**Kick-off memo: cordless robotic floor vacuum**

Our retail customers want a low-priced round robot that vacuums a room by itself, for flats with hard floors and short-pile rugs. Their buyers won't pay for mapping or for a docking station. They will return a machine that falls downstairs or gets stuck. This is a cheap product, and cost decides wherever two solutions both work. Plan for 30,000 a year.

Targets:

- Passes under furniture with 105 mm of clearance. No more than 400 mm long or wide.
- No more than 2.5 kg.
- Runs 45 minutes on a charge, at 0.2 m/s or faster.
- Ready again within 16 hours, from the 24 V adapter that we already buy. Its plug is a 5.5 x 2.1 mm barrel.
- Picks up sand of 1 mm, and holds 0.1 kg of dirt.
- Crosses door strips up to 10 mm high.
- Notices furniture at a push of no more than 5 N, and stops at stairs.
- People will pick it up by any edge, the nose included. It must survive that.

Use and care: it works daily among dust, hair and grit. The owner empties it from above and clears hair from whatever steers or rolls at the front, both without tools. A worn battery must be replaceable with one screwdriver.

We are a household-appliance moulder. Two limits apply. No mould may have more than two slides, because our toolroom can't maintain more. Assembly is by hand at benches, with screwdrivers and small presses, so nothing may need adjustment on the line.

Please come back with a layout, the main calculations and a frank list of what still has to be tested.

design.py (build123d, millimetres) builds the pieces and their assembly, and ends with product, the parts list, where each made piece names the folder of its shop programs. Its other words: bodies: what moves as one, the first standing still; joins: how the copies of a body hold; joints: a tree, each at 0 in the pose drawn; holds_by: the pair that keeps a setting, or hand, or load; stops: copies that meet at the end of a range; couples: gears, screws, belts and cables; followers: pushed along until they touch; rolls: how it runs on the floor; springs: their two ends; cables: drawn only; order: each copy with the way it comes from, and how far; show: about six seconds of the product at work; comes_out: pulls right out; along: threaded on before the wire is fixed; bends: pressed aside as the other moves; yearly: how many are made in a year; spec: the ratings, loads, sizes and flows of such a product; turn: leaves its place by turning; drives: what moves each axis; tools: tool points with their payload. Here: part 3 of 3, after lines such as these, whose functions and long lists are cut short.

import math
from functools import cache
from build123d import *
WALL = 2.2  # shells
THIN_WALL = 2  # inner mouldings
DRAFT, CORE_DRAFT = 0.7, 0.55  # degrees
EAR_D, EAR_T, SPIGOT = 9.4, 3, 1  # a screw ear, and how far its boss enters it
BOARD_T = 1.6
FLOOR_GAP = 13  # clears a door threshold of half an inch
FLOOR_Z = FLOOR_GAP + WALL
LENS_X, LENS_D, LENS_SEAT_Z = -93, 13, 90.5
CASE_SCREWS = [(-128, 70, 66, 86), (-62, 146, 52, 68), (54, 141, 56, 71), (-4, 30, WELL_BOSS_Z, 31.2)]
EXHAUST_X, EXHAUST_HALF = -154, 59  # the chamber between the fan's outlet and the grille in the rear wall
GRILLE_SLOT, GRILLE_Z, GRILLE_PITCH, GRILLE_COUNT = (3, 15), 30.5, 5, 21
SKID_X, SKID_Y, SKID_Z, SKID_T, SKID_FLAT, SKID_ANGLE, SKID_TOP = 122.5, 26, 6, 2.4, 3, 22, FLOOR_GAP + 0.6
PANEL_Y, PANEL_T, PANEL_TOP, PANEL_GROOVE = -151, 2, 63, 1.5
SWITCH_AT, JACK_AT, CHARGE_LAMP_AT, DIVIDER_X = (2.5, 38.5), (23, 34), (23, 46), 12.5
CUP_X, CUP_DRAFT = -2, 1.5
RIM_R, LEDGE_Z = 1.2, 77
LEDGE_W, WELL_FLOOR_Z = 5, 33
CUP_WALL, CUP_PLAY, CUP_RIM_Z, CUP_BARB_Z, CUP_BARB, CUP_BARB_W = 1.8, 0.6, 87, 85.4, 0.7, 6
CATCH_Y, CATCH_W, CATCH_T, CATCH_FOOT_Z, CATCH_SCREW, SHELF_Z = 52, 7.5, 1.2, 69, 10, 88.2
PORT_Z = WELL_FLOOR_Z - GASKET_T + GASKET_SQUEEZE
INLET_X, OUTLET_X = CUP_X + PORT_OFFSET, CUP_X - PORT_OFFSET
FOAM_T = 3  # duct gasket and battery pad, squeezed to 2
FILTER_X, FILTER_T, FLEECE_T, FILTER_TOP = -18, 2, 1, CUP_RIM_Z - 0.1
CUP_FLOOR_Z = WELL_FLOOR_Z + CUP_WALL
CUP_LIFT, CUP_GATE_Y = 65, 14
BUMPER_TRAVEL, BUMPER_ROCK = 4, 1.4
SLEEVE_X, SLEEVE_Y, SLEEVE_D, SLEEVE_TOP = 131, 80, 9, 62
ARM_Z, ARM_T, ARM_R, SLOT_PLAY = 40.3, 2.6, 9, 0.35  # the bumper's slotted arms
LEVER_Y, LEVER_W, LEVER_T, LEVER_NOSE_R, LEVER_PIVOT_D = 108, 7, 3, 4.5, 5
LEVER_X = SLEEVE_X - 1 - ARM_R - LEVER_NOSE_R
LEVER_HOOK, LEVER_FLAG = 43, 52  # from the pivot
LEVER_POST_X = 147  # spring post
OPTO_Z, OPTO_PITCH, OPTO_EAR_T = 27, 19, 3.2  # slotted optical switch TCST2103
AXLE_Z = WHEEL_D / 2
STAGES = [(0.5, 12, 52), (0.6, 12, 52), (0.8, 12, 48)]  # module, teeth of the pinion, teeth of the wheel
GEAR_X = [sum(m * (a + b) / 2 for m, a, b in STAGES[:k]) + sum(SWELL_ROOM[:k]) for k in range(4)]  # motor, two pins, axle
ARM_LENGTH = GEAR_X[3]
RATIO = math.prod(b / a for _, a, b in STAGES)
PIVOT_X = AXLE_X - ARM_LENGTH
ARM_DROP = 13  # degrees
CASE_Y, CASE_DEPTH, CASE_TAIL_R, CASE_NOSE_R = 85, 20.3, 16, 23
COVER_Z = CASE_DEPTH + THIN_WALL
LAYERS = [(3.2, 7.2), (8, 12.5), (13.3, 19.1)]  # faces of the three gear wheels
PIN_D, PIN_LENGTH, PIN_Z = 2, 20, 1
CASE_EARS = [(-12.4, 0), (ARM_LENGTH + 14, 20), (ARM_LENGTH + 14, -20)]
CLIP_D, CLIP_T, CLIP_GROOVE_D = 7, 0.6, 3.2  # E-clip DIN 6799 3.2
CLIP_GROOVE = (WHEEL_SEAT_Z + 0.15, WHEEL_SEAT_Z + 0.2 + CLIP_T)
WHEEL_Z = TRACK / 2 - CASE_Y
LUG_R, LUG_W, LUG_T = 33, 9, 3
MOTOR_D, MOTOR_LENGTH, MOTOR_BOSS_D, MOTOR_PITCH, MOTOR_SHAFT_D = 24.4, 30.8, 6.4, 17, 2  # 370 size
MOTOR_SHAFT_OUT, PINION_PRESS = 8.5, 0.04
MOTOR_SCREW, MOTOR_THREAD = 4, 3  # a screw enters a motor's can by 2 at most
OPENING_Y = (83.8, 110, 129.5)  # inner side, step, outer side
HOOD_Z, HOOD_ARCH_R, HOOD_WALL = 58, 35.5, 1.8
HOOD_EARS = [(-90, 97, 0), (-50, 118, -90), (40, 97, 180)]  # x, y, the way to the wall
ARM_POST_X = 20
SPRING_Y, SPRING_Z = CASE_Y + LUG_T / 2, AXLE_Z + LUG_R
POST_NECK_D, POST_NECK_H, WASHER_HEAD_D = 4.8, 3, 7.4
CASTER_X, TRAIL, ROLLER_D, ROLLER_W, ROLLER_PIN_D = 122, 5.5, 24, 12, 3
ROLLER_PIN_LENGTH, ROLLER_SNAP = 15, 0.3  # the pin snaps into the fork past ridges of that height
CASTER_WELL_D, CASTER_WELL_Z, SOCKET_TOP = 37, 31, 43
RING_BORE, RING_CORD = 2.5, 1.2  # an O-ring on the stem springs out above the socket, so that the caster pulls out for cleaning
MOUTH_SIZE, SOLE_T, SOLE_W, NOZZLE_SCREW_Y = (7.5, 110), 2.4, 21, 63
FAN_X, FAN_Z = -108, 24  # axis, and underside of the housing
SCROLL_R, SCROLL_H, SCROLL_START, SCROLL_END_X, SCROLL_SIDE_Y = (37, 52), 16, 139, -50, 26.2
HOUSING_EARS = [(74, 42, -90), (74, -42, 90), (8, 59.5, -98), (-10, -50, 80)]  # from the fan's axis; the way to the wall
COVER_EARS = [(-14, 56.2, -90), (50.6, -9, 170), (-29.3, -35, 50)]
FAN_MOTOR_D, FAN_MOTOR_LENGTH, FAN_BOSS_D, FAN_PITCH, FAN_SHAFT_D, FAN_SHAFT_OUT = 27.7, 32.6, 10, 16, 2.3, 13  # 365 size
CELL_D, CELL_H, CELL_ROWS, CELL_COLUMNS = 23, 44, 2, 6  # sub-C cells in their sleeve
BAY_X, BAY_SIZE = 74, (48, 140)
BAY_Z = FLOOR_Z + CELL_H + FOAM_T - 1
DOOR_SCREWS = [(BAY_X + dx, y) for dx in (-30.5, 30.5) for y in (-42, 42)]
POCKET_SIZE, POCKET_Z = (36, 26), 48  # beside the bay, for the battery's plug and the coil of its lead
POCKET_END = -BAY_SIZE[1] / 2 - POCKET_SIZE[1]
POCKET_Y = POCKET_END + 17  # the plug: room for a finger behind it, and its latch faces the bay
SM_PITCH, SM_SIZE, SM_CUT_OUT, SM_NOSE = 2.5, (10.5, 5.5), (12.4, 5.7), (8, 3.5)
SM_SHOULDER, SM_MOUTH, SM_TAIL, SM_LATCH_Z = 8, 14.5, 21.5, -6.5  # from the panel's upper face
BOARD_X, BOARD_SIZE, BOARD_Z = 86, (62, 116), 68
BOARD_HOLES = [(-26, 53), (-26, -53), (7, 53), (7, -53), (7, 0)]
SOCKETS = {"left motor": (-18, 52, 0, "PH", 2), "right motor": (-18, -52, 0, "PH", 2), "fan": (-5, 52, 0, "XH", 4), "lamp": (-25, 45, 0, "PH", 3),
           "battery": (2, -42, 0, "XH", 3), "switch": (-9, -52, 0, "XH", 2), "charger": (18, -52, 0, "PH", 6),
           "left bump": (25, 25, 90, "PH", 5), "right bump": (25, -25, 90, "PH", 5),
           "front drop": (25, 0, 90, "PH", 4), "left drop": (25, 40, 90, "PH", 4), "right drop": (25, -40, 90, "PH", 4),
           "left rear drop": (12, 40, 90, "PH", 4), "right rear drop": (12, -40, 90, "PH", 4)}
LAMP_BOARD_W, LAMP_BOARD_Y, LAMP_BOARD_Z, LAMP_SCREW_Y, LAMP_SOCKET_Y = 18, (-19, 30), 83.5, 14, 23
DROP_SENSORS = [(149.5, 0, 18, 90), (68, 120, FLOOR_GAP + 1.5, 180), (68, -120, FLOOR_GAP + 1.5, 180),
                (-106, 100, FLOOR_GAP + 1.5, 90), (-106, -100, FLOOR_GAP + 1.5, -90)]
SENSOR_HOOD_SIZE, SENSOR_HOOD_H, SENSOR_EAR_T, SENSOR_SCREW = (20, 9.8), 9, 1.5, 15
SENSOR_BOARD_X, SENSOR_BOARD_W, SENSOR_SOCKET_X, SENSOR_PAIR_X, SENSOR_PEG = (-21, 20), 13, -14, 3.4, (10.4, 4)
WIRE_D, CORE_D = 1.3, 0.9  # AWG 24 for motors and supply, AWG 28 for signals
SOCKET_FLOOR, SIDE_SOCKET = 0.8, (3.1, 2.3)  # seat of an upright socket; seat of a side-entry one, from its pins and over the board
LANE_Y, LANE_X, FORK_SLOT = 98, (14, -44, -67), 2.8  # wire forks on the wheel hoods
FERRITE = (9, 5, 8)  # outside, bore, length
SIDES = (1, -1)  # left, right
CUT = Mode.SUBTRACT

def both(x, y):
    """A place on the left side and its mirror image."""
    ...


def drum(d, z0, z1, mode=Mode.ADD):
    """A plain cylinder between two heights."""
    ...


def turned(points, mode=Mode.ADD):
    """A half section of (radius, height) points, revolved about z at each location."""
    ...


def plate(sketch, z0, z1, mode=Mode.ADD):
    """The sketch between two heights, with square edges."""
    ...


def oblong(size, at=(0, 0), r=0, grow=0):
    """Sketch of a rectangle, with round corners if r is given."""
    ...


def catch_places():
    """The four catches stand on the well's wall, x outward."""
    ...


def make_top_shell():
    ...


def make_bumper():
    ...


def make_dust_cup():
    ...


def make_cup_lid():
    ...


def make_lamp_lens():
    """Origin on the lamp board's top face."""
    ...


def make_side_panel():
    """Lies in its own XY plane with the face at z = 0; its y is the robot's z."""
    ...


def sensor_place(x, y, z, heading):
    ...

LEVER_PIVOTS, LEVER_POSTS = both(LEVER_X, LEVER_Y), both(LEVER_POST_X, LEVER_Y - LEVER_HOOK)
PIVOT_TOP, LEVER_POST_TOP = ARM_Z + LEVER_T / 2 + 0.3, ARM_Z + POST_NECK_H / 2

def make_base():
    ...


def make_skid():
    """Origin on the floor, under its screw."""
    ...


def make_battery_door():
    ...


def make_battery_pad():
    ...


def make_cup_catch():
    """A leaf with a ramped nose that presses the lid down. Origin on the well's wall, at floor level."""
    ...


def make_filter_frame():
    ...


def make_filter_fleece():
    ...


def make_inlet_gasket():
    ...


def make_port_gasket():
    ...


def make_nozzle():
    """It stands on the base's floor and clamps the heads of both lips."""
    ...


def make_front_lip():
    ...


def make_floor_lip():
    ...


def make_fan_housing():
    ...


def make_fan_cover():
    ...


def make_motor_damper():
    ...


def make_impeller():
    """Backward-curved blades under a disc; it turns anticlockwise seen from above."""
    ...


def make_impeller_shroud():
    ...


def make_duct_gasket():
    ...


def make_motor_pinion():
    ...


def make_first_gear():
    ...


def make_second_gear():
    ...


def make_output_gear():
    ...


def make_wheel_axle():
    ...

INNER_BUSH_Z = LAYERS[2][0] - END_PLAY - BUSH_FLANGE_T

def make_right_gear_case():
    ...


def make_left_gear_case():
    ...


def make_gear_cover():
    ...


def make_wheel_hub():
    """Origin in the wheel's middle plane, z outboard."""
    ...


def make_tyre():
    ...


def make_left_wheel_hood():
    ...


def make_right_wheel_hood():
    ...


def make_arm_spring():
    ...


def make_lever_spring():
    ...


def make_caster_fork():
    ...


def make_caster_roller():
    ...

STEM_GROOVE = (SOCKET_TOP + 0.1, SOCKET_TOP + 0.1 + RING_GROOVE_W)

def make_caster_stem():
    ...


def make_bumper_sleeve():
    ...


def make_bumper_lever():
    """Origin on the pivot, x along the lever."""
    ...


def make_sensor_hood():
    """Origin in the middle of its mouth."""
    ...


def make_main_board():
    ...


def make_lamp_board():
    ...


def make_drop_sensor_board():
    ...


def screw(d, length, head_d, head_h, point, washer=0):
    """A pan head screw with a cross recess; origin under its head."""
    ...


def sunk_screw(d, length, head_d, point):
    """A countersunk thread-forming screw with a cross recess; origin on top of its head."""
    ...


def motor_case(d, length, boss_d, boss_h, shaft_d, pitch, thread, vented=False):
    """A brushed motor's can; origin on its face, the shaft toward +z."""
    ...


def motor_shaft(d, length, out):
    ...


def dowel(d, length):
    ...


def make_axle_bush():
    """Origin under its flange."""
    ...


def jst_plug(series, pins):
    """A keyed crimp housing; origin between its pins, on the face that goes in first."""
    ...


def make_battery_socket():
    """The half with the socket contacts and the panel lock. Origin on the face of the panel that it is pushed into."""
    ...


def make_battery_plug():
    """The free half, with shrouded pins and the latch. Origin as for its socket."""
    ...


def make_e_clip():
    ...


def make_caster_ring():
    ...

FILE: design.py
def make_ferrite_ring():
    with BuildPart() as ring:
        drum(FERRITE[0], -FERRITE[2] / 2, FERRITE[2] / 2)
        drum(FERRITE[1], -FERRITE[2] / 2, FERRITE[2] / 2, CUT)
        chamfer(ring.edges().filter_by(GeomType.CIRCLE), 0.4)
    return ring.part


def make_battery():
    with BuildPart() as pack:
        with BuildSketch():
            Rectangle(CELL_D * CELL_ROWS - 6, CELL_D * (CELL_COLUMNS - 1))
            Rectangle(CELL_D * (CELL_ROWS - 1), CELL_D * CELL_COLUMNS - 6)
            with GridLocations(CELL_D, CELL_D, CELL_ROWS, CELL_COLUMNS):
                Circle(CELL_D / 2)
        extrude(amount=CELL_H)
    return pack.part


def make_optical_switch():
    """Its four legs, to which the cores are soldered, aren't drawn"""
    with BuildPart() as switch:
        plate(oblong((24.5, 6.3), r=3), 0, OPTO_EAR_T)
        plate(oblong((11.9, 6.3)), 0, 10.8)
        plate(oblong((3.1, 7)), OPTO_EAR_T, 10.8, CUT)
        with GridLocations(OPTO_PITCH, 0, 2, 1):
            drum(3.3, 0, OPTO_EAR_T, CUT)
    return switch.part


def make_power_switch():
    with BuildPart() as switch:
        plate(oblong((21, 15), r=1), 0, 2)
        plate(oblong((19, 12.7)), -11, 0)
        with GridLocations(7, 0, 2, 1):
            plate(oblong((0.8, 4.8)), -17.1, -11)
        with BuildSketch(Plane.XZ):
            with BuildLine():
                Polyline((-8.3, 2.9), (-8.3, 2), (8.3, 2), (8.3, 5.1))
                ThreePointArc((8.3, 5.1), (0, 3.3), (-8.3, 2.9))
            make_face()
        extrude(amount=5, both=True)
    return switch.part


def make_charging_jack():
    with BuildPart() as jack:
        turned([(0, -13), (3.25, -13), (3.25, -8), (4, -8), (4, 0), (5, 0), (5, 2), (2.9, 2), (2.9, -7), (1, -7), (1, 0.5), (0, 1)])
    return jack.part


def make_jack_nut():
    with BuildPart() as nut:
        with BuildSketch():
            RegularPolygon(6.5, 6, major_radius=False)
            Circle(4, mode=CUT)
        extrude(amount=4)
    return nut.part


def make_charge_lamp():
    with BuildPart() as lamp:
        drum(3, 0, 5.1)
        fillet(lamp.edges().group_by(Axis.Z)[-1], 1.4)
        drum(3.8, 0, 1)
        with GridLocations(2.5, 0, 2, 1):
            plate(oblong((0.5, 0.5)), -4, 0)
    return lamp.part


# ================================================================ assembly
def at(x=0, y=0, z=0):
    return Location((x, y, z))


def unit(side):
    """The frame of a wheel unit."""
    return Location((PIVOT_X, side * CASE_Y, AXLE_Z), (-90 * side, 0, 0))


DOWN = Location((0, 0, 0), (180, 0, 0))  # for a screw that is driven from below
FORWARD = Location((0, 0, 0), (0, 90, 0))
FAN = at(FAN_X, 0, FAN_Z)
FAN_FACE = SCROLL_H + THIN_WALL
PANEL = Location((0, PANEL_Y, 0), (90, 0, 0))
FILTER = Location((FILTER_X, 0, CUP_FLOOR_Z), (0, CORE_DRAFT, 0)) * at(z=-CUP_FLOOR_Z) * Plane.YZ.location  # it leans with the front guides
CASTER = at(CASTER_X)
ROLLER = CASTER * Location((-TRAIL, 0, ROLLER_D / 2), (90, 0, 0))
OPTO_Y = LEVER_Y - LEVER_FLAG
HOOK_Y = LEVER_Y - LEVER_HOOK
SENSORS = [sensor_place(*sensor) for sensor in DROP_SENSORS]
ROOF_Z = HOOD_Z + HOOD_WALL
POCKET = at(BAY_X, POCKET_Y, POCKET_Z + THIN_WALL)
FERRITE_AT = (PIVOT_X - 14, OPENING_Y[0] - HOOD_WALL + 0.25 - FERRITE[2] / 2)
BOARD_PLUGS = {name: Location((BOARD_X + x, y, BOARD_Z + BOARD_T + SOCKET_FLOOR), (0, 0, turn)) for name, (x, y, turn, *_) in SOCKETS.items()}
LAMP_PLUG = Location((LENS_X, LAMP_SOCKET_Y + SIDE_SOCKET[0], LAMP_BOARD_Z + BOARD_T + SIDE_SOCKET[1]), (-90, 0, 0))
SENSOR_PLUGS = [place * Plane((SENSOR_SOCKET_X - SIDE_SOCKET[0], 0, SENSOR_HOOD_H - SIDE_SOCKET[1]), (0, -1, 0), (-1, 0, 0)).location
                for place in SENSORS]


def plugs(series, pins):
    """The places of the main board's plugs of one kind."""
    return [BOARD_PLUGS[name] for name, socket in SOCKETS.items() if socket[3:] == (series, pins)]


if __name__ == "__main__":
    tapping = screw(2.9, 9.5, 5.5, 2.4, 2.3)
    small_tapping = screw(2.2, 6.5, 4.2, 1.8, 1.8)
    washer_tapping = screw(2.9, 9.5, 5.5, 2.4, 2.3, WASHER_HEAD_D)
    sunk_tapping = sunk_screw(2.9, 9.5, 5.5, 2.3)
    m3, m25 = screw(3, MOTOR_SCREW, 5.6, 2.4, 0.4), screw(2.5, MOTOR_SCREW, 5, 2.1, 0.3)
    wheel_motor = motor_case(MOTOR_D, MOTOR_LENGTH, MOTOR_BOSS_D, 1.7, MOTOR_SHAFT_D, MOTOR_PITCH, 3)
    wheel_motor_shaft = motor_shaft(MOTOR_SHAFT_D, MOTOR_LENGTH, MOTOR_SHAFT_OUT)
    fan_motor = motor_case(FAN_MOTOR_D, FAN_MOTOR_LENGTH, FAN_BOSS_D, 2.4, FAN_SHAFT_D, FAN_PITCH, 2.5, vented=True)
    pinion, first_gear, second_gear, output_gear = make_motor_pinion(), make_first_gear(), make_second_gear(), make_output_gear()
    gear_cover, gear_pin, bush, hub, tyre = make_gear_cover(), dowel(PIN_D, PIN_LENGTH), make_axle_bush(), make_wheel_hub(), make_tyre()
    arm_spring, lever_spring, lever, sleeve, opto = make_arm_spring(), make_lever_spring(), make_bumper_lever(), make_bumper_sleeve(), make_optical_switch()
    catch, sensor_hood, sensor_board = make_cup_catch(), make_sensor_hood(), make_drop_sensor_board()
    ferrite, (motor_plug, lamp_plug, sensor_plug, bump_plug) = make_ferrite_ring(), (jst_plug("PH", pins) for pins in (2, 3, 4, 5))
    axle, wheel_clip, skid = make_wheel_axle(), make_e_clip(), make_skid()
    units = [unit(side) for side in SIDES]
    assembly = Compound(children=[
        at() * make_base(),  # Base-1
        at() * make_top_shell(),  # Top shell-1
        at() * make_bumper(),  # Bumper-1
        *[at(*p, top - WALL) * DOWN * tapping for x, y, top, _ in CASE_SCREWS for p in both(x, y)],  # Case screw
        at() * make_dust_cup(),  # Dust cup-1
        at() * make_cup_lid(),  # Cup lid-1
        FILTER * make_filter_frame(),  # Filter frame-1
        FILTER * at(z=FILTER_T / 2) * make_filter_fleece(),  # Filter fleece-1
        *[place * catch for place in catch_places()],  # Cup catch
        *[place * at(CATCH_SCREW, 0, CATCH_FOOT_Z) * DOWN * tapping for place in catch_places()],  # Catch screw
        at(LENS_X, 0, LAMP_BOARD_Z + BOARD_T) * make_lamp_lens(),  # Lamp lens-1
        at(LENS_X, 0, LAMP_BOARD_Z) * make_lamp_board(),  # Lamp board-1
        *[at(*p, LAMP_BOARD_Z) * DOWN * small_tapping for p in both(LENS_X, LAMP_SCREW_Y)],  # Lamp board screw
        PANEL * make_side_panel(),  # Side panel-1
        PANEL * Location(SWITCH_AT, 90) * make_power_switch(),  # Power switch-1
        PANEL * at(*JACK_AT) * make_charging_jack(),  # Charging jack-1
        PANEL * at(*JACK_AT, -PANEL_T - 4) * make_jack_nut(),  # Jack nut-1
        PANEL * at(*CHARGE_LAMP_AT, -PANEL_T - 1) * make_charge_lamp(),  # Charge lamp-1
        units[0] * make_left_gear_case(),  # Left gear case-1
        units[1] * make_right_gear_case(),  # Right gear case-1
        *[u * gear_cover for u in units],  # Gear cover
        *[u * at(*p, COVER_Z) * small_tapping for u in units for p in CASE_EARS],  # Gear cover screw
        *[u * wheel_motor for u in units],  # Wheel motor
        *[u * wheel_motor_shaft for u in units],  # Wheel motor shaft
        *[u * at(*p, THIN_WALL) * m3 for u in units for p in both(0, MOTOR_PITCH / 2)],  # Wheel motor screw
        *[u * pinion for u in units],  # Motor pinion
        *[u * at(x, 0, PIN_Z) * gear_pin for u in units for x in GEAR_X[1:3]],  # Gear pin
        *[u * at(GEAR_X[1]) * first_gear for u in units],  # First gear
        *[u * at(GEAR_X[2]) * second_gear for u in units],  # Second gear
        *[u * at(ARM_LENGTH) * output_gear for u in units],  # Output gear
        *[u * at(ARM_LENGTH) * axle for u in units],  # Wheel axle
        *[u * at(ARM_LENGTH) * seat * bush for u in units for seat in (at(z=INNER_BUSH_Z) * DOWN, at(z=CASE_DEPTH))],  # Axle bush
        *[u * at(ARM_LENGTH, 0, WHEEL_Z) * hub for u in units],  # Wheel hub
        *[u * at(ARM_LENGTH, 0, WHEEL_Z) * tyre for u in units],  # Tyre
        *[u * at(ARM_LENGTH, 0, CLIP_GROOVE[0]) * wheel_clip for u in units],  # Wheel clip
        at() * make_left_wheel_hood(),  # Left wheel hood-1
        at() * make_right_wheel_hood(),  # Right wheel hood-1
        *[at(x, side * y, AXLE_Z + EAR_T) * tapping for side in SIDES for x, y, _ in HOOD_EARS],  # Hood screw
        *[Location((*p, ROOF_Z + 0.7), (90, 0, 0)) * ferrite for p in both(*FERRITE_AT)],  # Ferrite ring
        *[at(*p, SPRING_Z) * FORWARD * arm_spring for p in both(PIVOT_X + LUG_W / 2, SPRING_Y)],  # Arm spring
        *[at(*p, SPRING_Z + POST_NECK_H / 2) * washer_tapping for p in both(ARM_POST_X, SPRING_Y)],  # Arm spring screw
        CASTER * make_caster_fork(),  # Caster fork-1
        CASTER * make_caster_stem(),  # Caster stem-1
        CASTER * at(z=STEM_GROOVE[0] + RING_CORD / 2) * make_caster_ring(),  # Caster ring-1
        ROLLER * make_caster_roller(),  # Caster roller-1
        ROLLER * at(z=-ROLLER_PIN_LENGTH / 2) * dowel(ROLLER_PIN_D, ROLLER_PIN_LENGTH),  # Roller pin-1
        *[at(*p) * skid for p in both(SKID_X, SKID_Y)],  # Skid
        *[at(*p, FLOOR_Z) * small_tapping for p in both(SKID_X, SKID_Y)],  # Skid screw
        at() * make_nozzle(),  # Nozzle-1
        Location((INLET_X + MOUTH_SIZE[0] / 2, 0, 0), (90, 0, 0)) * make_front_lip(),  # Front lip-1
        Location((INLET_X - MOUTH_SIZE[0] / 2, 0, 0), (90, 180, 0)) * make_floor_lip(),  # Floor lip-1
        *[at(*p, FLOOR_GAP) * DOWN * sunk_tapping for p in both(INLET_X, NOZZLE_SCREW_Y)],  # Nozzle screw
        at(INLET_X, 0, PORT_Z) * make_inlet_gasket(),  # Inlet gasket-1
        at(OUTLET_X, 0, PORT_Z) * make_port_gasket(),  # Port gasket-1
        at(z=FAN_Z - FOAM_T) * make_duct_gasket(),  # Duct gasket-1
        FAN * make_fan_housing(),  # Fan housing-1
        *[FAN * at(x, y, EAR_T) * tapping for x, y, _ in HOUSING_EARS],  # Fan housing screw
        FAN * make_fan_cover(),  # Fan cover-1
        *[FAN * at(x, y, SCROLL_H + EAR_T) * tapping for x, y, _ in COVER_EARS],  # Fan cover screw
        FAN * at(z=FAN_FACE) * make_motor_damper(),  # Motor damper-1
        FAN * at(z=FAN_FACE) * DOWN * fan_motor,  # Fan motor-1
        FAN * at(z=FAN_FACE) * DOWN * motor_shaft(FAN_SHAFT_D, FAN_MOTOR_LENGTH, FAN_SHAFT_OUT),  # Fan motor shaft-1
        *[FAN * at(*p, SCROLL_H) * DOWN * m25 for p in both(0, FAN_PITCH / 2)],  # Fan motor screw
        FAN * make_impeller(),  # Impeller-1
        FAN * make_impeller_shroud(),  # Impeller shroud-1
        *[at(*p) * sleeve for p in both(SLEEVE_X, SLEEVE_Y)],  # Bumper sleeve
        *[at(*p, SLEEVE_TOP - 2) * DOWN * tapping for p in both(SLEEVE_X, SLEEVE_Y)],  # Sleeve screw
        *[Location((LEVER_X, side * LEVER_Y, ARM_Z), (0, 0, -90 * side)) * lever for side in SIDES],  # Bumper lever

        *[at(*p, PIVOT_TOP) * washer_tapping for p in LEVER_PIVOTS],  # Lever screw
        *[at(*p, ARM_Z) * FORWARD * lever_spring for p in both(LEVER_X + LEVER_W / 2, HOOK_Y)],  # Lever spring
        *[at(*p, LEVER_POST_TOP) * washer_tapping for p in LEVER_POSTS],  # Lever spring screw
        *[Location((*p, OPTO_Z), (0, 0, 90)) * opto for p in both(LEVER_X, OPTO_Y)],  # Bumper switch
        *[at(x, y + dy * OPTO_PITCH / 2, OPTO_Z + OPTO_EAR_T) * tapping for x, y in both(LEVER_X, OPTO_Y) for dy in SIDES],  # Switch screw
        *[place * sensor_hood for place in SENSORS],  # Sensor hood
        *[place * at(z=SENSOR_HOOD_H + BOARD_T) * DOWN * sensor_board for place in SENSORS],  # Drop sensor board
        *[place * at(SENSOR_SCREW, 0, SENSOR_HOOD_H + BOARD_T) * tapping for place in SENSORS],  # Sensor screw
        at(BOARD_X, 0, BOARD_Z) * make_main_board(),  # Main board-1
        *[at(BOARD_X + x, y, BOARD_Z + BOARD_T) * small_tapping for x, y in BOARD_HOLES],  # Board screw
        *[place * motor_plug for place in plugs("PH", 2)],  # Motor plug
        *[place * lamp_plug for place in [*plugs("PH", 3), LAMP_PLUG]],  # Lamp plug
        *[place * sensor_plug for place in [*SENSOR_PLUGS, *plugs("PH", 4)]],  # Four-way plug
        *[place * bump_plug for place in plugs("PH", 5)],  # Bump plug
        BOARD_PLUGS["charger"] * jst_plug("PH", 6),  # Charger plug-1
        BOARD_PLUGS["fan"] * jst_plug("XH", 4),  # Fan plug-1
        BOARD_PLUGS["switch"] * jst_plug("XH", 2),  # Switch plug-1
        BOARD_PLUGS["battery"] * jst_plug("XH", 3),  # Supply plug-1
        POCKET * make_battery_socket(),  # Battery socket-1
        POCKET * make_battery_plug(),  # Battery plug-1
        at(BAY_X, 0, FLOOR_Z) * make_battery(),  # Battery-1
        at(BAY_X, 0, BAY_Z - FOAM_T) * make_battery_pad(),  # Battery pad-1
        at() * make_battery_door(),  # Battery door-1
        *[at(*p, FLOOR_GAP) * DOWN * sunk_tapping for p in DOOR_SCREWS],  # Door screw
    ])


# ================================================================ product
def made(name, material, finish, **more):
    return {name: {"folder": name.lower().replace(" ", "_"), "material": material, "finish": finish, **more}}


def copies(name, *numbers):
    return [f"{name}-{n}" for n in numbers]


def tapped(d, pitch, spacing):
    return [{"male": False, "d": d, "pitch": pitch, "from": [x, y, 0], "to": [x, y, -MOTOR_THREAD]} for x, y in both(0, spacing / 2)]


def put(names, way=None, travel=0, **more):
    return {"put": [names] if isinstance(names, str) else names, **({"from": way, "travel": travel} if way else {}), **more}


ABOVE, BELOW = [0, 0, 1], [0, 0, -1]
HANDS = [("left", 1, 1), ("right", -1, 2)]  # name, side, number of its copies
DARK, BLACK, WHITE, SMOKE = "#3c3d47 plastic", "#1b1b1e plastic", "#ecebec plastic", "#2b2123 plastic"
WHEEL_MOTOR = "DC motor 370, 12 V 5200 rpm, 3 mNm rated, 15 mNm stall, 1 A stall, knurled shaft, suppression capacitor, leads soldered on"
FAN_MOTOR = "DC motor 365, 14.4 V 13000 rpm 15 W, 7 mNm rated, vented face and end cap, knurled shaft, suppression capacitor, leads soldered on"
WASHER_SCREW = {"bought": "thread-forming screw 2.9x9.5 with washer head", "material": "steel", "finish": "zinc steel",
                "threads": [{"male": True, "d": 2.9, "pitch": -1.3, "from": [0, 0, 0], "to": [0, 0, -9.5]}]}
SUNK_SCREW = {"bought": "countersunk thread-forming screw ISO 7050 2.9x9.5", "material": "steel", "finish": "zinc steel",
              "threads": [{"male": True, "d": 2.9, "pitch": -1.3, "from": [0, 0, -1.7], "to": [0, 0, -9.5]}]}
BATTERY_CONNECTOR = {"material": "PA6", "finish": BLACK, "grams": 0.8}
WHEEL_SPEED = 5200 / RATIO * 6  # degrees a second


def wheel_bodies(hand, n):
    return {
        f"{hand} arm": [f"{hand.title()} gear case-1", f"Gear cover-{n}", f"Wheel motor-{n}", *copies("Axle bush", 2 * n - 1, 2 * n),
                        *copies("Gear pin", 2 * n - 1, 2 * n),
                        *copies("Wheel motor screw", 2 * n - 1, 2 * n), *copies("Gear cover screw", 3 * n - 2, 3 * n - 1, 3 * n)],
        f"{hand} rotor": [f"Wheel motor shaft-{n}", f"Motor pinion-{n}"],
        f"{hand} first gear": [f"First gear-{n}"],
        f"{hand} second gear": [f"Second gear-{n}"],
        f"{hand} wheel": [f"Wheel axle-{n}", f"Output gear-{n}", f"Wheel hub-{n}", f"Tyre-{n}", f"Wheel clip-{n}"],
        f"{hand} lever": [f"Bumper lever-{n}"]}


def wheel_joints(hand, side):
    hinge = lambda name, on, x, z, **more: {"name": f"{hand} {name}", "type": "hinge", "on": on, "moves": f"{hand} {name}",
                                            "at": [PIVOT_X + x, side * (CASE_Y + z), AXLE_Z], "axis": [0, 1, 0], **more}
    arm = f"{hand} arm"
    # the robot's weight holds the arm on its upper stop; lifted, the spring pulls it to the lower one
    return [hinge("arm", "frame", 0, COVER_Z / 2, range=[0, ARM_DROP], lifted=True, holds_by="load"), hinge("wheel", arm, ARM_LENGTH, COVER_Z),
            hinge("second gear", arm, GEAR_X[2], LAYERS[1][1]), hinge("first gear", arm, GEAR_X[1], LAYERS[0][1]), hinge("rotor", arm, 0, 0),
            {"name": f"{hand} lever", "type": "hinge", "on": "frame", "moves": f"{hand} lever", "at": [LEVER_X, side * LEVER_Y, ARM_Z],
             "axis": [0, 0, -side], "range": [0, 8.5]}]


def wheel_couples(hand, n):
    train = [("rotor", "Motor pinion"), ("first gear", "First gear"), ("second gear", "Second gear"), ("wheel", "Output gear")]
    return [{"follows": f"{hand} {small[0]}", "drive": f"{hand} {large[0]}", "ratio": -b / a, "between": [f"{small[1]}-{n}", f"{large[1]}-{n}"]}
            for small, large, (_, a, b) in zip(train, train[1:], STAGES)][::-1]


def wheel_steps(hand, side, n):
    out, inward = [0, side, 0], [0, -side, 0]
    return [
        {"group": f"{hand} cover", "steps": [put(f"Gear cover-{n}"), put(f"Axle bush-{2 * n}", inward, 20)]},
        {"group": f"{hand} axle", "steps": [put(f"Output gear-{n}"), put(f"Wheel axle-{n}", inward, 35)]},
        {"group": f"{hand} tyred wheel", "steps": [put(f"Wheel hub-{n}"), put(f"Tyre-{n}", out, 25)]},
        {"group": f"{hand} wheel unit", "steps": [
            put(f"{hand.title()} gear case-1"), put(f"Axle bush-{2 * n - 1}", out, 25),
            put([f"Wheel motor-{n}", f"Wheel motor shaft-{n}"], inward, 25),
            put(copies("Wheel motor screw", 2 * n - 1, 2 * n), out, 30), put(f"Motor pinion-{n}", out, 25),
            put(copies("Gear pin", 2 * n - 1, 2 * n), out, 25),
            put(f"First gear-{n}", out, 25), put(f"Second gear-{n}", out, 25), put(f"@{hand} axle", out, 25), put(f"@{hand} cover", out, 30),
            put(copies("Gear cover screw", 3 * n - 2, 3 * n - 1, 3 * n), out, 25), put(f"@{hand} tyred wheel", out, 20),
            put(f"Wheel clip-{n}", path=[[-8, 0, 0], [0, side * 10, 0]])]},
        put(f"@{hand} wheel unit", ABOVE, 80), put(f"{hand.title()} wheel hood-1", ABOVE, 50),
        put(copies("Hood screw", 3 * n - 2, 3 * n - 1, 3 * n), ABOVE, 50),
        put(f"Ferrite ring-{n}", ABOVE, 30), put(f"Arm spring-{n}", ABOVE, 20), put(f"Arm spring screw-{n}", ABOVE, 20)]


# ---------------------------------------------------------------- cables
def lead(d, colour, corners, last="frame"):
    """A wire along straight runs, bent to four diameters at each corner; its end may lie on another body."""
    points = [Vector(*corner) for corner in corners]
    ways = [(b - a).normalized() for a, b in zip(points, points[1:])]
    through = [(points[0], ways[0])]
    for corner, a, b in zip(points[1:], ways, ways[1:]):
        run = 4 * d * math.tan(math.radians(a.get_angle(b)) / 2)
        through += [(corner - a * run, a), (corner + b * run, b)]
    bodies = ["frame"] * len(through) + [last]
    return {"d": d, "finish": f"{colour} rubber",
            "through": [[body, [round(v, 2) for v in point], [round(v, 3) for v in way]]
                        for body, (point, way) in zip(bodies, [*through, (points[-1], ways[-1])])]}


def riser(socket, top, pin=0):
    """The first run of a lead: out of its plug on the main board, up to that height."""
    start = (BOARD_PLUGS[socket] * at(pin)).position
    return [start, Vector(start.X, start.Y, top)]


def loom(socket, top, colours, way, end, run, pitch=2):
    """Signal cores in a bundle along the corners of way; they fan out at the main board, and over the last run to their pins at end."""
    cores, spare = [], SOCKETS[socket][4] - len(colours)  # ways left empty, in the plug's middle
    for k, colour in enumerate(colours):
        pin, lay = k - (len(colours) - 1) / 2, Vector(*((1, 1, 1), (1, -1, -1), (-1, 1, -1), (-1, -1, 1))[k]) * CORE_D / 2
        fan_out = [(end * at(pin * pitch, 0, z)).position for z in (run, 0)]
        cores.append(lead(CORE_D, colour, [*riser(socket, top, 2 * pin + math.copysign(spare, pin)), *(Vector(*corner) + lay for corner in way), *fan_out]))
    return cores


def wheel_motor_lead(hand, side, k, colour):
    y, z, (x, _), tag = side * (LANE_Y + 0.7 * k), ROOF_Z + 0.7, FERRITE_AT, PIVOT_X - k * (MOTOR_D / 2 - 3.5)
    end = side * (CASE_Y - MOTOR_LENGTH - 2.7)
    return lead(WIRE_D, colour, [*riser(f"{hand} motor", 83, k), (46, y, z + 6), (36, y, z), (x - 0.7 * k, y, z), (x - 0.7 * k, side * 64, z),
                                 (tag, end, AXLE_Z + 17), (tag, end, AXLE_Z + 1.3)], f"{hand} arm")


def fan_lead(k, colour):
    y, z, tag, top = LANE_Y + 0.7 * k, ROOF_Z + 2.1, FAN_X - k * (FAN_MOTOR_D / 2 - 3.5), FAN_Z + FAN_FACE + FAN_MOTOR_LENGTH + 2.7
    return lead(WIRE_D, colour, [*riser("fan", 85, 1.25 * k), (50, y, z + 7), (36, y, z), (-84, y, z), (tag, 40, top), (tag, 1.3, top)])


def battery_leads(pin, colour):
    """One pole: from the pack to its plug, with 95 mm coiled in the pocket, so that the pack lies outside while it is plugged in;
    and from the socket to the main board."""
    x, top, z = BAY_X + pin, POCKET_Z + THIN_WALL, FLOOR_Z + 5 - 0.6 * pin
    reach, near, far = POCKET_SIZE[0] / 2 - 3, -BAY_SIZE[1] / 2 - 3.5, POCKET_END + 3
    turns = [(0, 3 - CELL_D * CELL_COLUMNS / 2), (0, near), (reach, near), (reach, far), (-reach, far), (-reach, POCKET_Y), (pin, POCKET_Y)]
    return [lead(WIRE_D, colour, [*((BAY_X + dx, y, z) for dx, y in turns), (x, POCKET_Y, top - SM_MOUTH - 1)]),
            lead(WIRE_D, colour, [*riser("battery", 85, pin), (x, POCKET_Y, 85), (x, POCKET_Y, top)])]


def panel_lead(socket, pin, colour, x, y, *end):
    """From the board over the right wheel hood and down behind the side panel."""
    return lead(WIRE_D, colour, [*riser(socket, 85, pin), (x, y, 76), *end])


def bump_loom(hand, side):
    drop = (LEVER_X + 14, side * (OPTO_Y - 14))
    legs = Location((LEVER_X, side * OPTO_Y, OPTO_Z), (180, 0, 90))
    return loom(f"{hand} bump", 84, SIGNAL_COLOURS, [(*drop, 79), (*drop, FLOOR_Z + 2)], legs, 9, 2.5)


def drop_loom(socket, end, *way):
    """Pin to like pin: 1 red 5 V, 2 blue to the diode's cathode, 3 white signal, 4 black ground. A side-entry plug counts against its x."""
    bend = (end * at(z=12)).position
    return loom(socket, 84, SIGNAL_COLOURS, [*way, (bend.X, bend.Y, 52)], end, 12, -2)


# Supply rails and what hangs on them:
#   14.4 V, 1.8 A mean, 3 A at most: battery -> battery plug and socket -> J1, fuse F1 -> switch leads -> power switch (the stop) -> three bridges,
#     and Q6 -> regulator. Under about 13 V only the controller keeps Q6 on; it lets go when the pack is flat, which then gives 0.06 mA
#   24 V, 0.25 A: adapter (sold apart) -> charging jack -> jack leads -> J3, fuse F2, D1 -> regulator, and current source Q1 (0.2 A) -> F1 -> battery.
#     Q1 and the charge lamp are on only while the controller asks: it ends the charge by the pack's thermistor, its voltage or after 14 hours
#   5 V, 0.2 A: regulator U1 -> controller U2, buzzer, lamp board, bumper switches, drop sensors
#   wheel motors, pulsed to 12 V and limited to 1 A each: bridges U3 and U4 (3.6 A) -> J4, J5 (2 A) -> motor leads
#   fan motor, 1 A, limited to 1.4 A: bridge U5 (3.6 A) -> J6 (3 A) -> fan leads. Each bridge's shunt tells U2 of a jam, and it stops all drives
#   lamp board: J7, three cores; bumper switches: J8, J9, and drop sensors: J10 to J14, four cores each, to inputs of U2
POLES = [(1, "red"), (-1, "black")]
SIGNAL_COLOURS = ["red", "blue", "white", "black"]
SWITCH_TAG_Y = PANEL_Y + 14.5
LAMP_LOOP = [(-100, 112, 44), (-130, 106, 32), (-112, 78, 32), (-92, 70, 56), (LENS_X, 62, 82)]  # 200 mm free, to plug in with the top shell lifted off
CABLES = [
    *[core for k, colour in ((-1, "red"), (0, "white"), (1, "black")) for core in battery_leads(SM_PITCH * k, colour)],
    *[wheel_motor_lead(hand, side, *pole) for hand, side, _ in HANDS for pole in POLES],
    *[fan_lead(*pole) for pole in POLES],
    *[panel_lead("switch", 1.25 * k, "red", 13 + k, SWITCH_TAG_Y, (13 + k, SWITCH_TAG_Y, SWITCH_AT[1] - 3.5 * k),
                 (SWITCH_AT[0] + 2.4, SWITCH_TAG_Y, SWITCH_AT[1] - 3.5 * k))
      for k in SIDES],
    *[panel_lead("charger", 4 + k, colour, JACK_AT[0] + 1.5 * k, PANEL_Y + 12, (JACK_AT[0] + 1.5 * k, PANEL_Y + 12, JACK_AT[1] + 2.9))
      for k, colour in POLES],
    *[panel_lead("charger", k - 4, colour, CHARGE_LAMP_AT[0] + 1.25 * k, PANEL_Y + 6.3, (CHARGE_LAMP_AT[0] + 1.25 * k, PANEL_Y + 6.3,
                                                                                         CHARGE_LAMP_AT[1] + 0.25))
      for k, colour in POLES],
    *loom("lamp", 84, ["red", "blue", "black"],
          [(62, 70, 82), (54, LANE_Y, ROOF_Z + 13), (36, LANE_Y, ROOF_Z + 4), (-82, LANE_Y, ROOF_Z + 4), *LAMP_LOOP], LAMP_PLUG, 18, -2),
    *[core for hand, side, _ in HANDS for core in bump_loom(hand, side)],
    *drop_loom("front drop", SENSOR_PLUGS[0], (129, -8, 82)), *drop_loom("left drop", SENSOR_PLUGS[1], (109, 64, 82)),
    *drop_loom("right drop", SENSOR_PLUGS[2], (109, -64, 82)),
    *[core for (hand, side, _), end in zip(HANDS, SENSOR_PLUGS[3:])
      for core in drop_loom(f"{hand} rear drop", end, (88, side * 80, 79), (56, side * LANE_Y, ROOF_Z + 17),
                            (36, side * LANE_Y, ROOF_Z + 6.2), (-90, side * LANE_Y, ROOF_Z + 6.2))]]

product = {
    "name": "V-Bot robotic floor vacuum",
    "yearly": 30000,
    "pieces": {
        **made("Base", "ABS", DARK), **made("Top shell", "ABS", WHITE), **made("Bumper", "ABS", "#45525f plastic"),
        **made("Dust cup", "PC", SMOKE), **made("Cup lid", "PC", SMOKE), **made("Filter frame", "ABS", WHITE),
        **made("Filter fleece", "felt", "white felt"),  # polyester fleece of 100 g/m2
        **made("Cup catch", "acetal (POM)", WHITE, flexible=True), **made("Lamp lens", "PC", "#9a5cb0 plastic"), **made("Side panel", "ABS", BLACK),
        **made("Left gear case", "ABS", BLACK), **made("Right gear case", "ABS", BLACK), **made("Gear cover", "ABS", BLACK),
        **made("Motor pinion", "acetal (POM)", WHITE), **made("First gear", "PA6", "#e3dcc4 plastic"), **made("Second gear", "acetal (POM)", WHITE),
        **made("Output gear", "PA6", "#e3dcc4 plastic"), **made("Wheel axle", "cold-heading steel C10C", "blackened steel"),
        **made("Wheel hub", "ABS", "grey plastic"), **made("Tyre", "rubber NR", "black rubber"),
        **made("Left wheel hood", "ABS", DARK), **made("Right wheel hood", "ABS", DARK),
        **made("Arm spring", "spring steel", "steel"), **made("Lever spring", "spring steel", "steel"),
        **made("Caster fork", "acetal (POM)", BLACK), **made("Caster stem", "cold-heading steel C10C", "zinc steel"),
        **made("Caster roller", "PA6", "#e3dcc4 plastic"), **made("Skid", "acetal (POM)", BLACK),
        **made("Nozzle", "ABS", DARK), **made("Front lip", "rubber EPDM", "black rubber"), **made("Floor lip", "rubber EPDM", "black rubber"),
        # gaskets and battery pad are soft self-adhesive polyurethane foam, 3.5 kPa as squeezed
        **made("Inlet gasket", "foam", "black foam"), **made("Port gasket", "foam", "black foam"), **made("Duct gasket", "foam", "black foam"),
        **made("Battery pad", "foam", "black foam"),
        **made("Fan housing", "ABS", BLACK), **made("Fan cover", "ABS", BLACK), **made("Motor damper", "rubber EPDM", "black rubber"),
        **made("Impeller", "ABS", WHITE), **made("Impeller shroud", "ABS", WHITE),
        **made("Bumper sleeve", "acetal (POM)", WHITE), **made("Bumper lever", "acetal (POM)", BLACK), **made("Sensor hood", "ABS", BLACK),
        **made("Battery door", "ABS", DARK),
        **made("Main board", "FR4", "green"), **made("Lamp board", "FR4", "green"), **made("Drop sensor board", "FR4", "green"),
        "Wheel motor": {"bought": WHEEL_MOTOR, "material": "steel", "finish": "zinc steel", "grams": 50, "threads": tapped(3, 0.5, MOTOR_PITCH)},
        "Wheel motor shaft": {"bought": WHEEL_MOTOR, "material": "steel", "finish": "steel"},
        "Fan motor": {"bought": FAN_MOTOR, "material": "steel", "finish": "zinc steel", "grams": 57, "threads": tapped(2.5, 0.45, FAN_PITCH)},
        "Fan motor shaft": {"bought": FAN_MOTOR, "material": "steel", "finish": "steel"},
        "Battery": {"bought": "NiCd battery pack 14.4 V 2 Ah, 12 sub-C cells, with resettable fuse and thermistor", "material": "steel",
                    "finish": "#3f8f4f plastic", "grams": 580},
        "Axle bush": {"bought": "flanged sintered bronze bush 6 x 9 x 9", "material": "sintered bronze", "finish": "bronze", "grams": 2.4},
        "Bumper switch": {"bought": "slotted optical switch TCST2103, 5 V, leads soldered on", "material": "PC", "finish": BLACK, "grams": 2},
        # the charging jack and the charge lamp come with their leads soldered on too
        "Power switch": {"bought": "SWITCH rocker", "finish": BLACK}, "Charging jack": {"bought": "JACK 5.5x2.1", "finish": BLACK},
        "Jack nut": {"bought": "ISO4035 M8x1"},
        "Ferrite ring": {"bought": "ferrite ring 9 x 5 x 8", "material": "ferrite", "finish": "dark grey paint", "grams": 1.7},
        **{f"{name} plug": {"bought": f"JST {kind} housing with crimp contacts", "material": "PA6", "finish": WHITE}
           for name, kind in (("Motor", "PHR-2"), ("Lamp", "PHR-3"), ("Four-way", "PHR-4"), ("Bump", "PHR-5"), ("Charger", "PHR-6"),
                              ("Switch", "XHP-2"), ("Supply", "XHP-3"), ("Fan", "XHP-4"))},
        "Battery socket": {"bought": "JST SMP-03V-BC housing with panel lock and socket contacts, 3 A", **BATTERY_CONNECTOR},
        "Battery plug": {"bought": "JST SMR-03V-B latching housing with pin contacts, 3 A", **BATTERY_CONNECTOR},
        "Charge lamp": {"bought": "LED 3", "finish": "#4a1c1c plastic"},
        "Gear pin": {"bought": f"ISO2338 {PIN_D}x{PIN_LENGTH}"},
        "Roller pin": {"bought": f"pin {ROLLER_PIN_D} x {ROLLER_PIN_LENGTH}", "material": "steel", "finish": "zinc steel"},
        "Wheel clip": {"bought": f"DIN6799 {CLIP_GROOVE_D}"}, "Caster ring": {"bought": f"ORING {RING_BORE}x{RING_CORD}"},
        "Wheel motor screw": {"bought": f"ISO7045 M3x{MOTOR_SCREW} nylon patch"},
        "Fan motor screw": {"bought": f"ISO7045 M2.5x{MOTOR_SCREW} nylon patch"},
        **{f"{name} screw": {"bought": "TAPPING 2.9x9.5"} for name in ("Case", "Catch", "Hood", "Fan housing", "Fan cover", "Sleeve", "Switch", "Sensor")},
        **{f"{name} screw": SUNK_SCREW for name in ("Nozzle", "Door")},
        **{f"{name} screw": {"bought": "TAPPING 2.2x6.5"} for name in ("Board", "Lamp board", "Gear cover", "Skid")},
        **{f"{name} screw": WASHER_SCREW for name in ("Arm spring", "Lever", "Lever spring")}},
    "bodies": {
        "frame": ["Base-1"], **wheel_bodies("left", 1), **wheel_bodies("right", 2),
        "caster": ["Caster fork-1", "Caster stem-1", "Caster ring-1", "Roller pin-1"], "roller": ["Caster roller-1"],
        "fan": ["Fan motor shaft-1", "Impeller-1", "Impeller shroud-1"], "bumper": ["Bumper-1"],
        "cup": ["Dust cup-1", "Cup lid-1", "Filter frame-1", "Filter fleece-1"]},  # to empty it, lid and filter pull off by hand
    # A tyre is stretched over its rim's rib; the impeller's maker welds on the shroud, on ridges that aren't drawn; the plugs on the boards
    # hold by the grip of their contacts, which aren't drawn either
    "joins": [
        *[join for hand, _, n in HANDS for join in (
            [f"Motor pinion-{n}", f"Wheel motor shaft-{n}", "press"], [f"Tyre-{n}", f"Wheel hub-{n}", "snap"],
            [f"Output gear-{n}", f"Wheel axle-{n}", "press"], [f"Ferrite ring-{n}", f"{hand.title()} wheel hood-1", "glue"],
            [f"Axle bush-{2 * n - 1}", f"{hand.title()} gear case-1", "press"], [f"Axle bush-{2 * n}", f"Gear cover-{n}", "press"])],
        ["Impeller-1", "Fan motor shaft-1", "press"], ["Impeller shroud-1", "Impeller-1", "weld"], ["Motor damper-1", "Fan cover-1", "press"],
        ["Caster stem-1", "Caster fork-1", "press"], ["Roller pin-1", "Caster fork-1", "snap"],
        ["Cup lid-1", "Dust cup-1", "snap"], ["Filter frame-1", "Dust cup-1", "snap"], ["Filter fleece-1", "Filter frame-1", "glue"],
        ["Inlet gasket-1", "Nozzle-1", "glue"], ["Port gasket-1", "Fan housing-1", "glue"], ["Duct gasket-1", "Fan housing-1", "glue"],
        ["Battery pad-1", "Base-1", "glue"], ["Battery socket-1", "Base-1", "snap"], ["Battery plug-1", "Battery socket-1", "snap"],
        ["Power switch-1", "Side panel-1", "snap"], ["Charge lamp-1", "Side panel-1", "glue"]],
    "joints": [
        *[joint for hand, side, _ in HANDS for joint in wheel_joints(hand, side)],
        {"name": "caster swivel", "type": "hinge", "on": "frame", "moves": "caster", "at": [CASTER_X, 0, (CASTER_WELL_Z + SOCKET_TOP) / 2],
         "axis": [0, 0, 1]},
        {"name": "caster roller", "type": "hinge", "on": "caster", "moves": "roller", "at": [CASTER_X - TRAIL, 0, ROLLER_D / 2], "axis": [0, 1, 0]},
        {"name": "fan", "type": "hinge", "on": "frame", "moves": "fan", "at": [FAN_X, 0, FAN_Z + FAN_FACE], "axis": [0, 0, 1]},
        # a hit on the left rocks the bumper about the right sleeve; one on the right rocks it as far about the left sleeve
        {"name": "bumper", "type": "turn-slide", "on": "frame", "moves": "bumper", "at": [SLEEVE_X, -SLEEVE_Y, ARM_Z], "axis": [-1, 0, 0],
         "about": [0, 0, 1],
         "range": {"slide": [0, BUMPER_TRAVEL], "turn": [0, BUMPER_ROCK]}},
        # the four catches hold the cup with 5.5 N against 3.2 N of the gaskets, and let go at 11 N, half the robot's weight
        {"name": "cup", "type": "slide", "on": "frame", "moves": "cup", "at": [CUP_X, 0, LEDGE_Z], "axis": [0, 0, 1], "range": [0, CUP_LIFT],
         "comes_out": True, "holds_by": ["Cup catch-1", "Cup lid-1"]}],
    "stops": [
        *[stop for hand, _, n in HANDS for stop in (
            {"joint": f"{hand} arm", "at": 0, "between": [f"Gear cover-{n}", f"{hand.title()} wheel hood-1"]},
            {"joint": f"{hand} arm", "at": ARM_DROP, "between": [f"{hand.title()} gear case-1", f"{hand.title()} wheel hood-1"]})],
        *[{"joint": "bumper.slide", "at": end, "between": ["Bumper-1", "Bumper sleeve-1"]} for end in (0, BUMPER_TRAVEL)],
        {"joint": "cup", "at": 0, "between": ["Dust cup-1", "Top shell-1"]}],
    "couples": [couple for hand, _, n in HANDS for couple in wheel_couples(hand, n)],
    "followers": [{"joint": f"{hand} lever", "between": [f"Bumper lever-{n}", "Bumper-1"], "toward": -1} for hand, _, n in HANDS],
    "bends": [[name, "Cup lid-1"] for name in copies("Cup catch", 1, 2, 3, 4)],
    "springs": [spring for hand, side, n in HANDS for spring in (
        {"copy": f"Arm spring-{n}", "from": [f"{hand} arm", [PIVOT_X + LUG_W / 2, side * SPRING_Y, SPRING_Z]],
         "to": ["frame", [ARM_POST_X - WASHER_HEAD_D / 2, side * SPRING_Y, SPRING_Z]]},
        {"copy": f"Lever spring-{n}", "from": [f"{hand} lever", [LEVER_X + LEVER_W / 2, side * HOOK_Y, ARM_Z]],
         "to": ["frame", [LEVER_POST_X - WASHER_HEAD_D / 2, side * HOOK_Y, ARM_Z]]})],
    "rolls": {"along": [1, 0, 0], "wheels": [["left wheel", "Tyre-1"], ["right wheel", "Tyre-2"], ["caster roller", "Caster roller-1"]]},
    "drives": [
        *[{"joint": f"{hand} wheel", "by": [f"Wheel motor-{n}", f"Wheel motor shaft-{n}"], "rated": 0.17, "peak": 0.8, "speed": round(WHEEL_SPEED)}
          for hand, _, n in HANDS],
        # the fan's peak is what its bridge allows at 1.4 A
        {"joint": "fan", "by": ["Fan motor-1", "Fan motor shaft-1"], "rated": 0.007, "peak": 0.01, "speed": 13000 * 6}],
    "tools": [{"on": "Dust cup-1", "at": [CUP_X, 0, WELL_FLOOR_Z + CUP_WALL], "payload_kg": 0.1}],
    "cables": CABLES,
    "order": [
        put("Base-1"), put(copies("Skid", 1, 2), BELOW, 10), put(copies("Skid screw", 1, 2), ABOVE, 60),
        put("Battery socket-1", ABOVE, 30), put(["Front lip-1", "Floor lip-1"], ABOVE, 65),
        {"group": "nozzle", "steps": [put("Nozzle-1"), put("Inlet gasket-1", ABOVE, 10)]},
        put("@nozzle", ABOVE, 60), put(copies("Nozzle screw", 1, 2), BELOW, 20),
        *[{"group": f"sensor {n}", "steps": [put(f"Drop sensor board-{n}"), put(f"Four-way plug-{n}", way, 12)]}
          for n, way in enumerate(([0, -1, 0], [1, 0, 0], [1, 0, 0], [0, -1, 0], [0, 1, 0]), 1)],
        put(copies("Sensor hood", *range(1, 6)), ABOVE, 60), *[put(f"@sensor {n}", ABOVE, 60) for n in range(1, 6)],
        put(copies("Sensor screw", *range(1, 6)), ABOVE, 60),
        *wheel_steps(*HANDS[0]), *wheel_steps(*HANDS[1]),
        {"group": "fan housing", "steps": [put("Fan housing-1"), put("Duct gasket-1", BELOW, 10), put("Port gasket-1", ABOVE, 15)]},
        put("@fan housing", ABOVE, 60), put(copies("Fan housing screw", 1, 2, 3, 4), ABOVE, 60),
        {"group": "impeller", "steps": [put("Impeller-1"), put("Impeller shroud-1", BELOW, 10)]},
        {"group": "fan", "steps": [put("Fan cover-1"), put("Motor damper-1", ABOVE, 20), put(["Fan motor-1", "Fan motor shaft-1"], ABOVE, 30),
                                   put(copies("Fan motor screw", 1, 2), BELOW, 20), put("@impeller", BELOW, 15)]},
        put("@fan", ABOVE, 55), put(copies("Fan cover screw", 1, 2, 3), ABOVE, 50),
        put(copies("Bumper switch", 1, 2), ABOVE, 60), put(copies("Switch screw", 1, 2, 3, 4), ABOVE, 65),
        put(copies("Bumper lever", 1, 2), ABOVE, 55), put(copies("Lever screw", 1, 2), ABOVE, 50),
        put(copies("Lever spring", 1, 2), ABOVE, 45), put(copies("Lever spring screw", 1, 2), ABOVE, 50),
        {"group": "panel", "steps": [put("Side panel-1"), put("Power switch-1", [0, -1, 0], 25), put("Charging jack-1", [0, -1, 0], 20),
                                     put("Jack nut-1", [0, 1, 0], 20), put("Charge lamp-1", [0, 1, 0], 20)]},
        put("@panel", ABOVE, 60),
        put("Main board-1", ABOVE, 20), put(copies("Board screw", 1, 2, 3, 4, 5), ABOVE, 25),
        put([*copies("Motor plug", 1, 2), *copies("Four-way plug", *range(6, 11)), *copies("Bump plug", 1, 2), "Lamp plug-1", "Charger plug-1", "Fan plug-1",
             "Switch plug-1", "Supply plug-1"], ABOVE, 15),
        # the top shell is fitted out aside; the lamp lead is plugged in last, as the shell is held over the base
        {"group": "top", "steps": [put("Top shell-1"), put(copies("Cup catch", 1, 2, 3, 4), BELOW, 65),
                                   put(copies("Catch screw", 1, 2, 3, 4), BELOW, 55), put("Lamp lens-1", BELOW, 70), put("Lamp board-1", BELOW, 60),
                                   put(copies("Lamp board screw", 1, 2), BELOW, 65), put("Lamp plug-2", path=[[0, 12, 0], [0, 0, -60]])]},
        put("@top", ABOVE, 60), put(copies("Case screw", *range(1, 9)), BELOW, 80),
        put("Bumper-1", [1, 0, 0], 130), put(copies("Bumper sleeve", 1, 2), BELOW, 65), put(copies("Sleeve screw", 1, 2), BELOW, 75),
        put("Battery pad-1", BELOW, 60), put("Battery plug-1", BELOW, 40), put("Battery-1", BELOW, 60),
        put("Battery door-1", BELOW, 15), put(copies("Door screw", 1, 2, 3, 4), BELOW, 25),
        {"group": "pinned roller", "steps": [put("Caster roller-1"), put("Roller pin-1", [0, 1, 0], 30)]},
        {"group": "caster", "steps": [put("Caster fork-1"), put("Caster stem-1", BELOW, 40), put("Caster ring-1", ABOVE, 10),
                                      put("@pinned roller", BELOW, 25)]},
        put("@caster", BELOW, 45),
        {"group": "filter", "steps": [put("Filter frame-1"), put("Filter fleece-1", [1, 0, 0], 10)]},
        {"group": "cup", "steps": [put("Dust cup-1"), put("@filter", ABOVE, 60), put("Cup lid-1", ABOVE, 15)]},
        put("@cup", ABOVE, CUP_LIFT)],
    "show": [
        {"light": True, "move": {"fan": 720}, "seconds": 0.4},
        {"move": {"roll": 300, "fan": 3600}, "seconds": 1.5, "steady": True},
        {"move": {"bumper.slide": BUMPER_TRAVEL, "fan": 4320}, "seconds": 0.3},
        {"move": {"bumper.slide": 0, "roll": 150, "caster swivel": 180, "fan": 6120}, "seconds": 0.9},
        {"move": {"roll": 400, "caster swivel": 360, "fan": 9000}, "seconds": 1.2},
        {"move": {"cup": CUP_LIFT}, "seconds": 0.8}, {"move": {"cup": 0}, "seconds": 0.6},
        {"move": {"left arm": ARM_DROP, "right arm": ARM_DROP}, "seconds": 0.4}, {"move": {"left arm": 0, "right arm": 0}, "seconds": 0.4}],
    "spec": {"size": [356, 343, 95], "grams": 2180, "volts": 14.4, "watts": 26, "run_hours": 0.75,
             "flows": [{"of": "air", "bar": 0.01, "in": [INLET_X, 0, FLOOR_GAP], "out": [EXHAUST_X - 18, 0, GRILLE_Z + 2], "bore": 7}]},
}
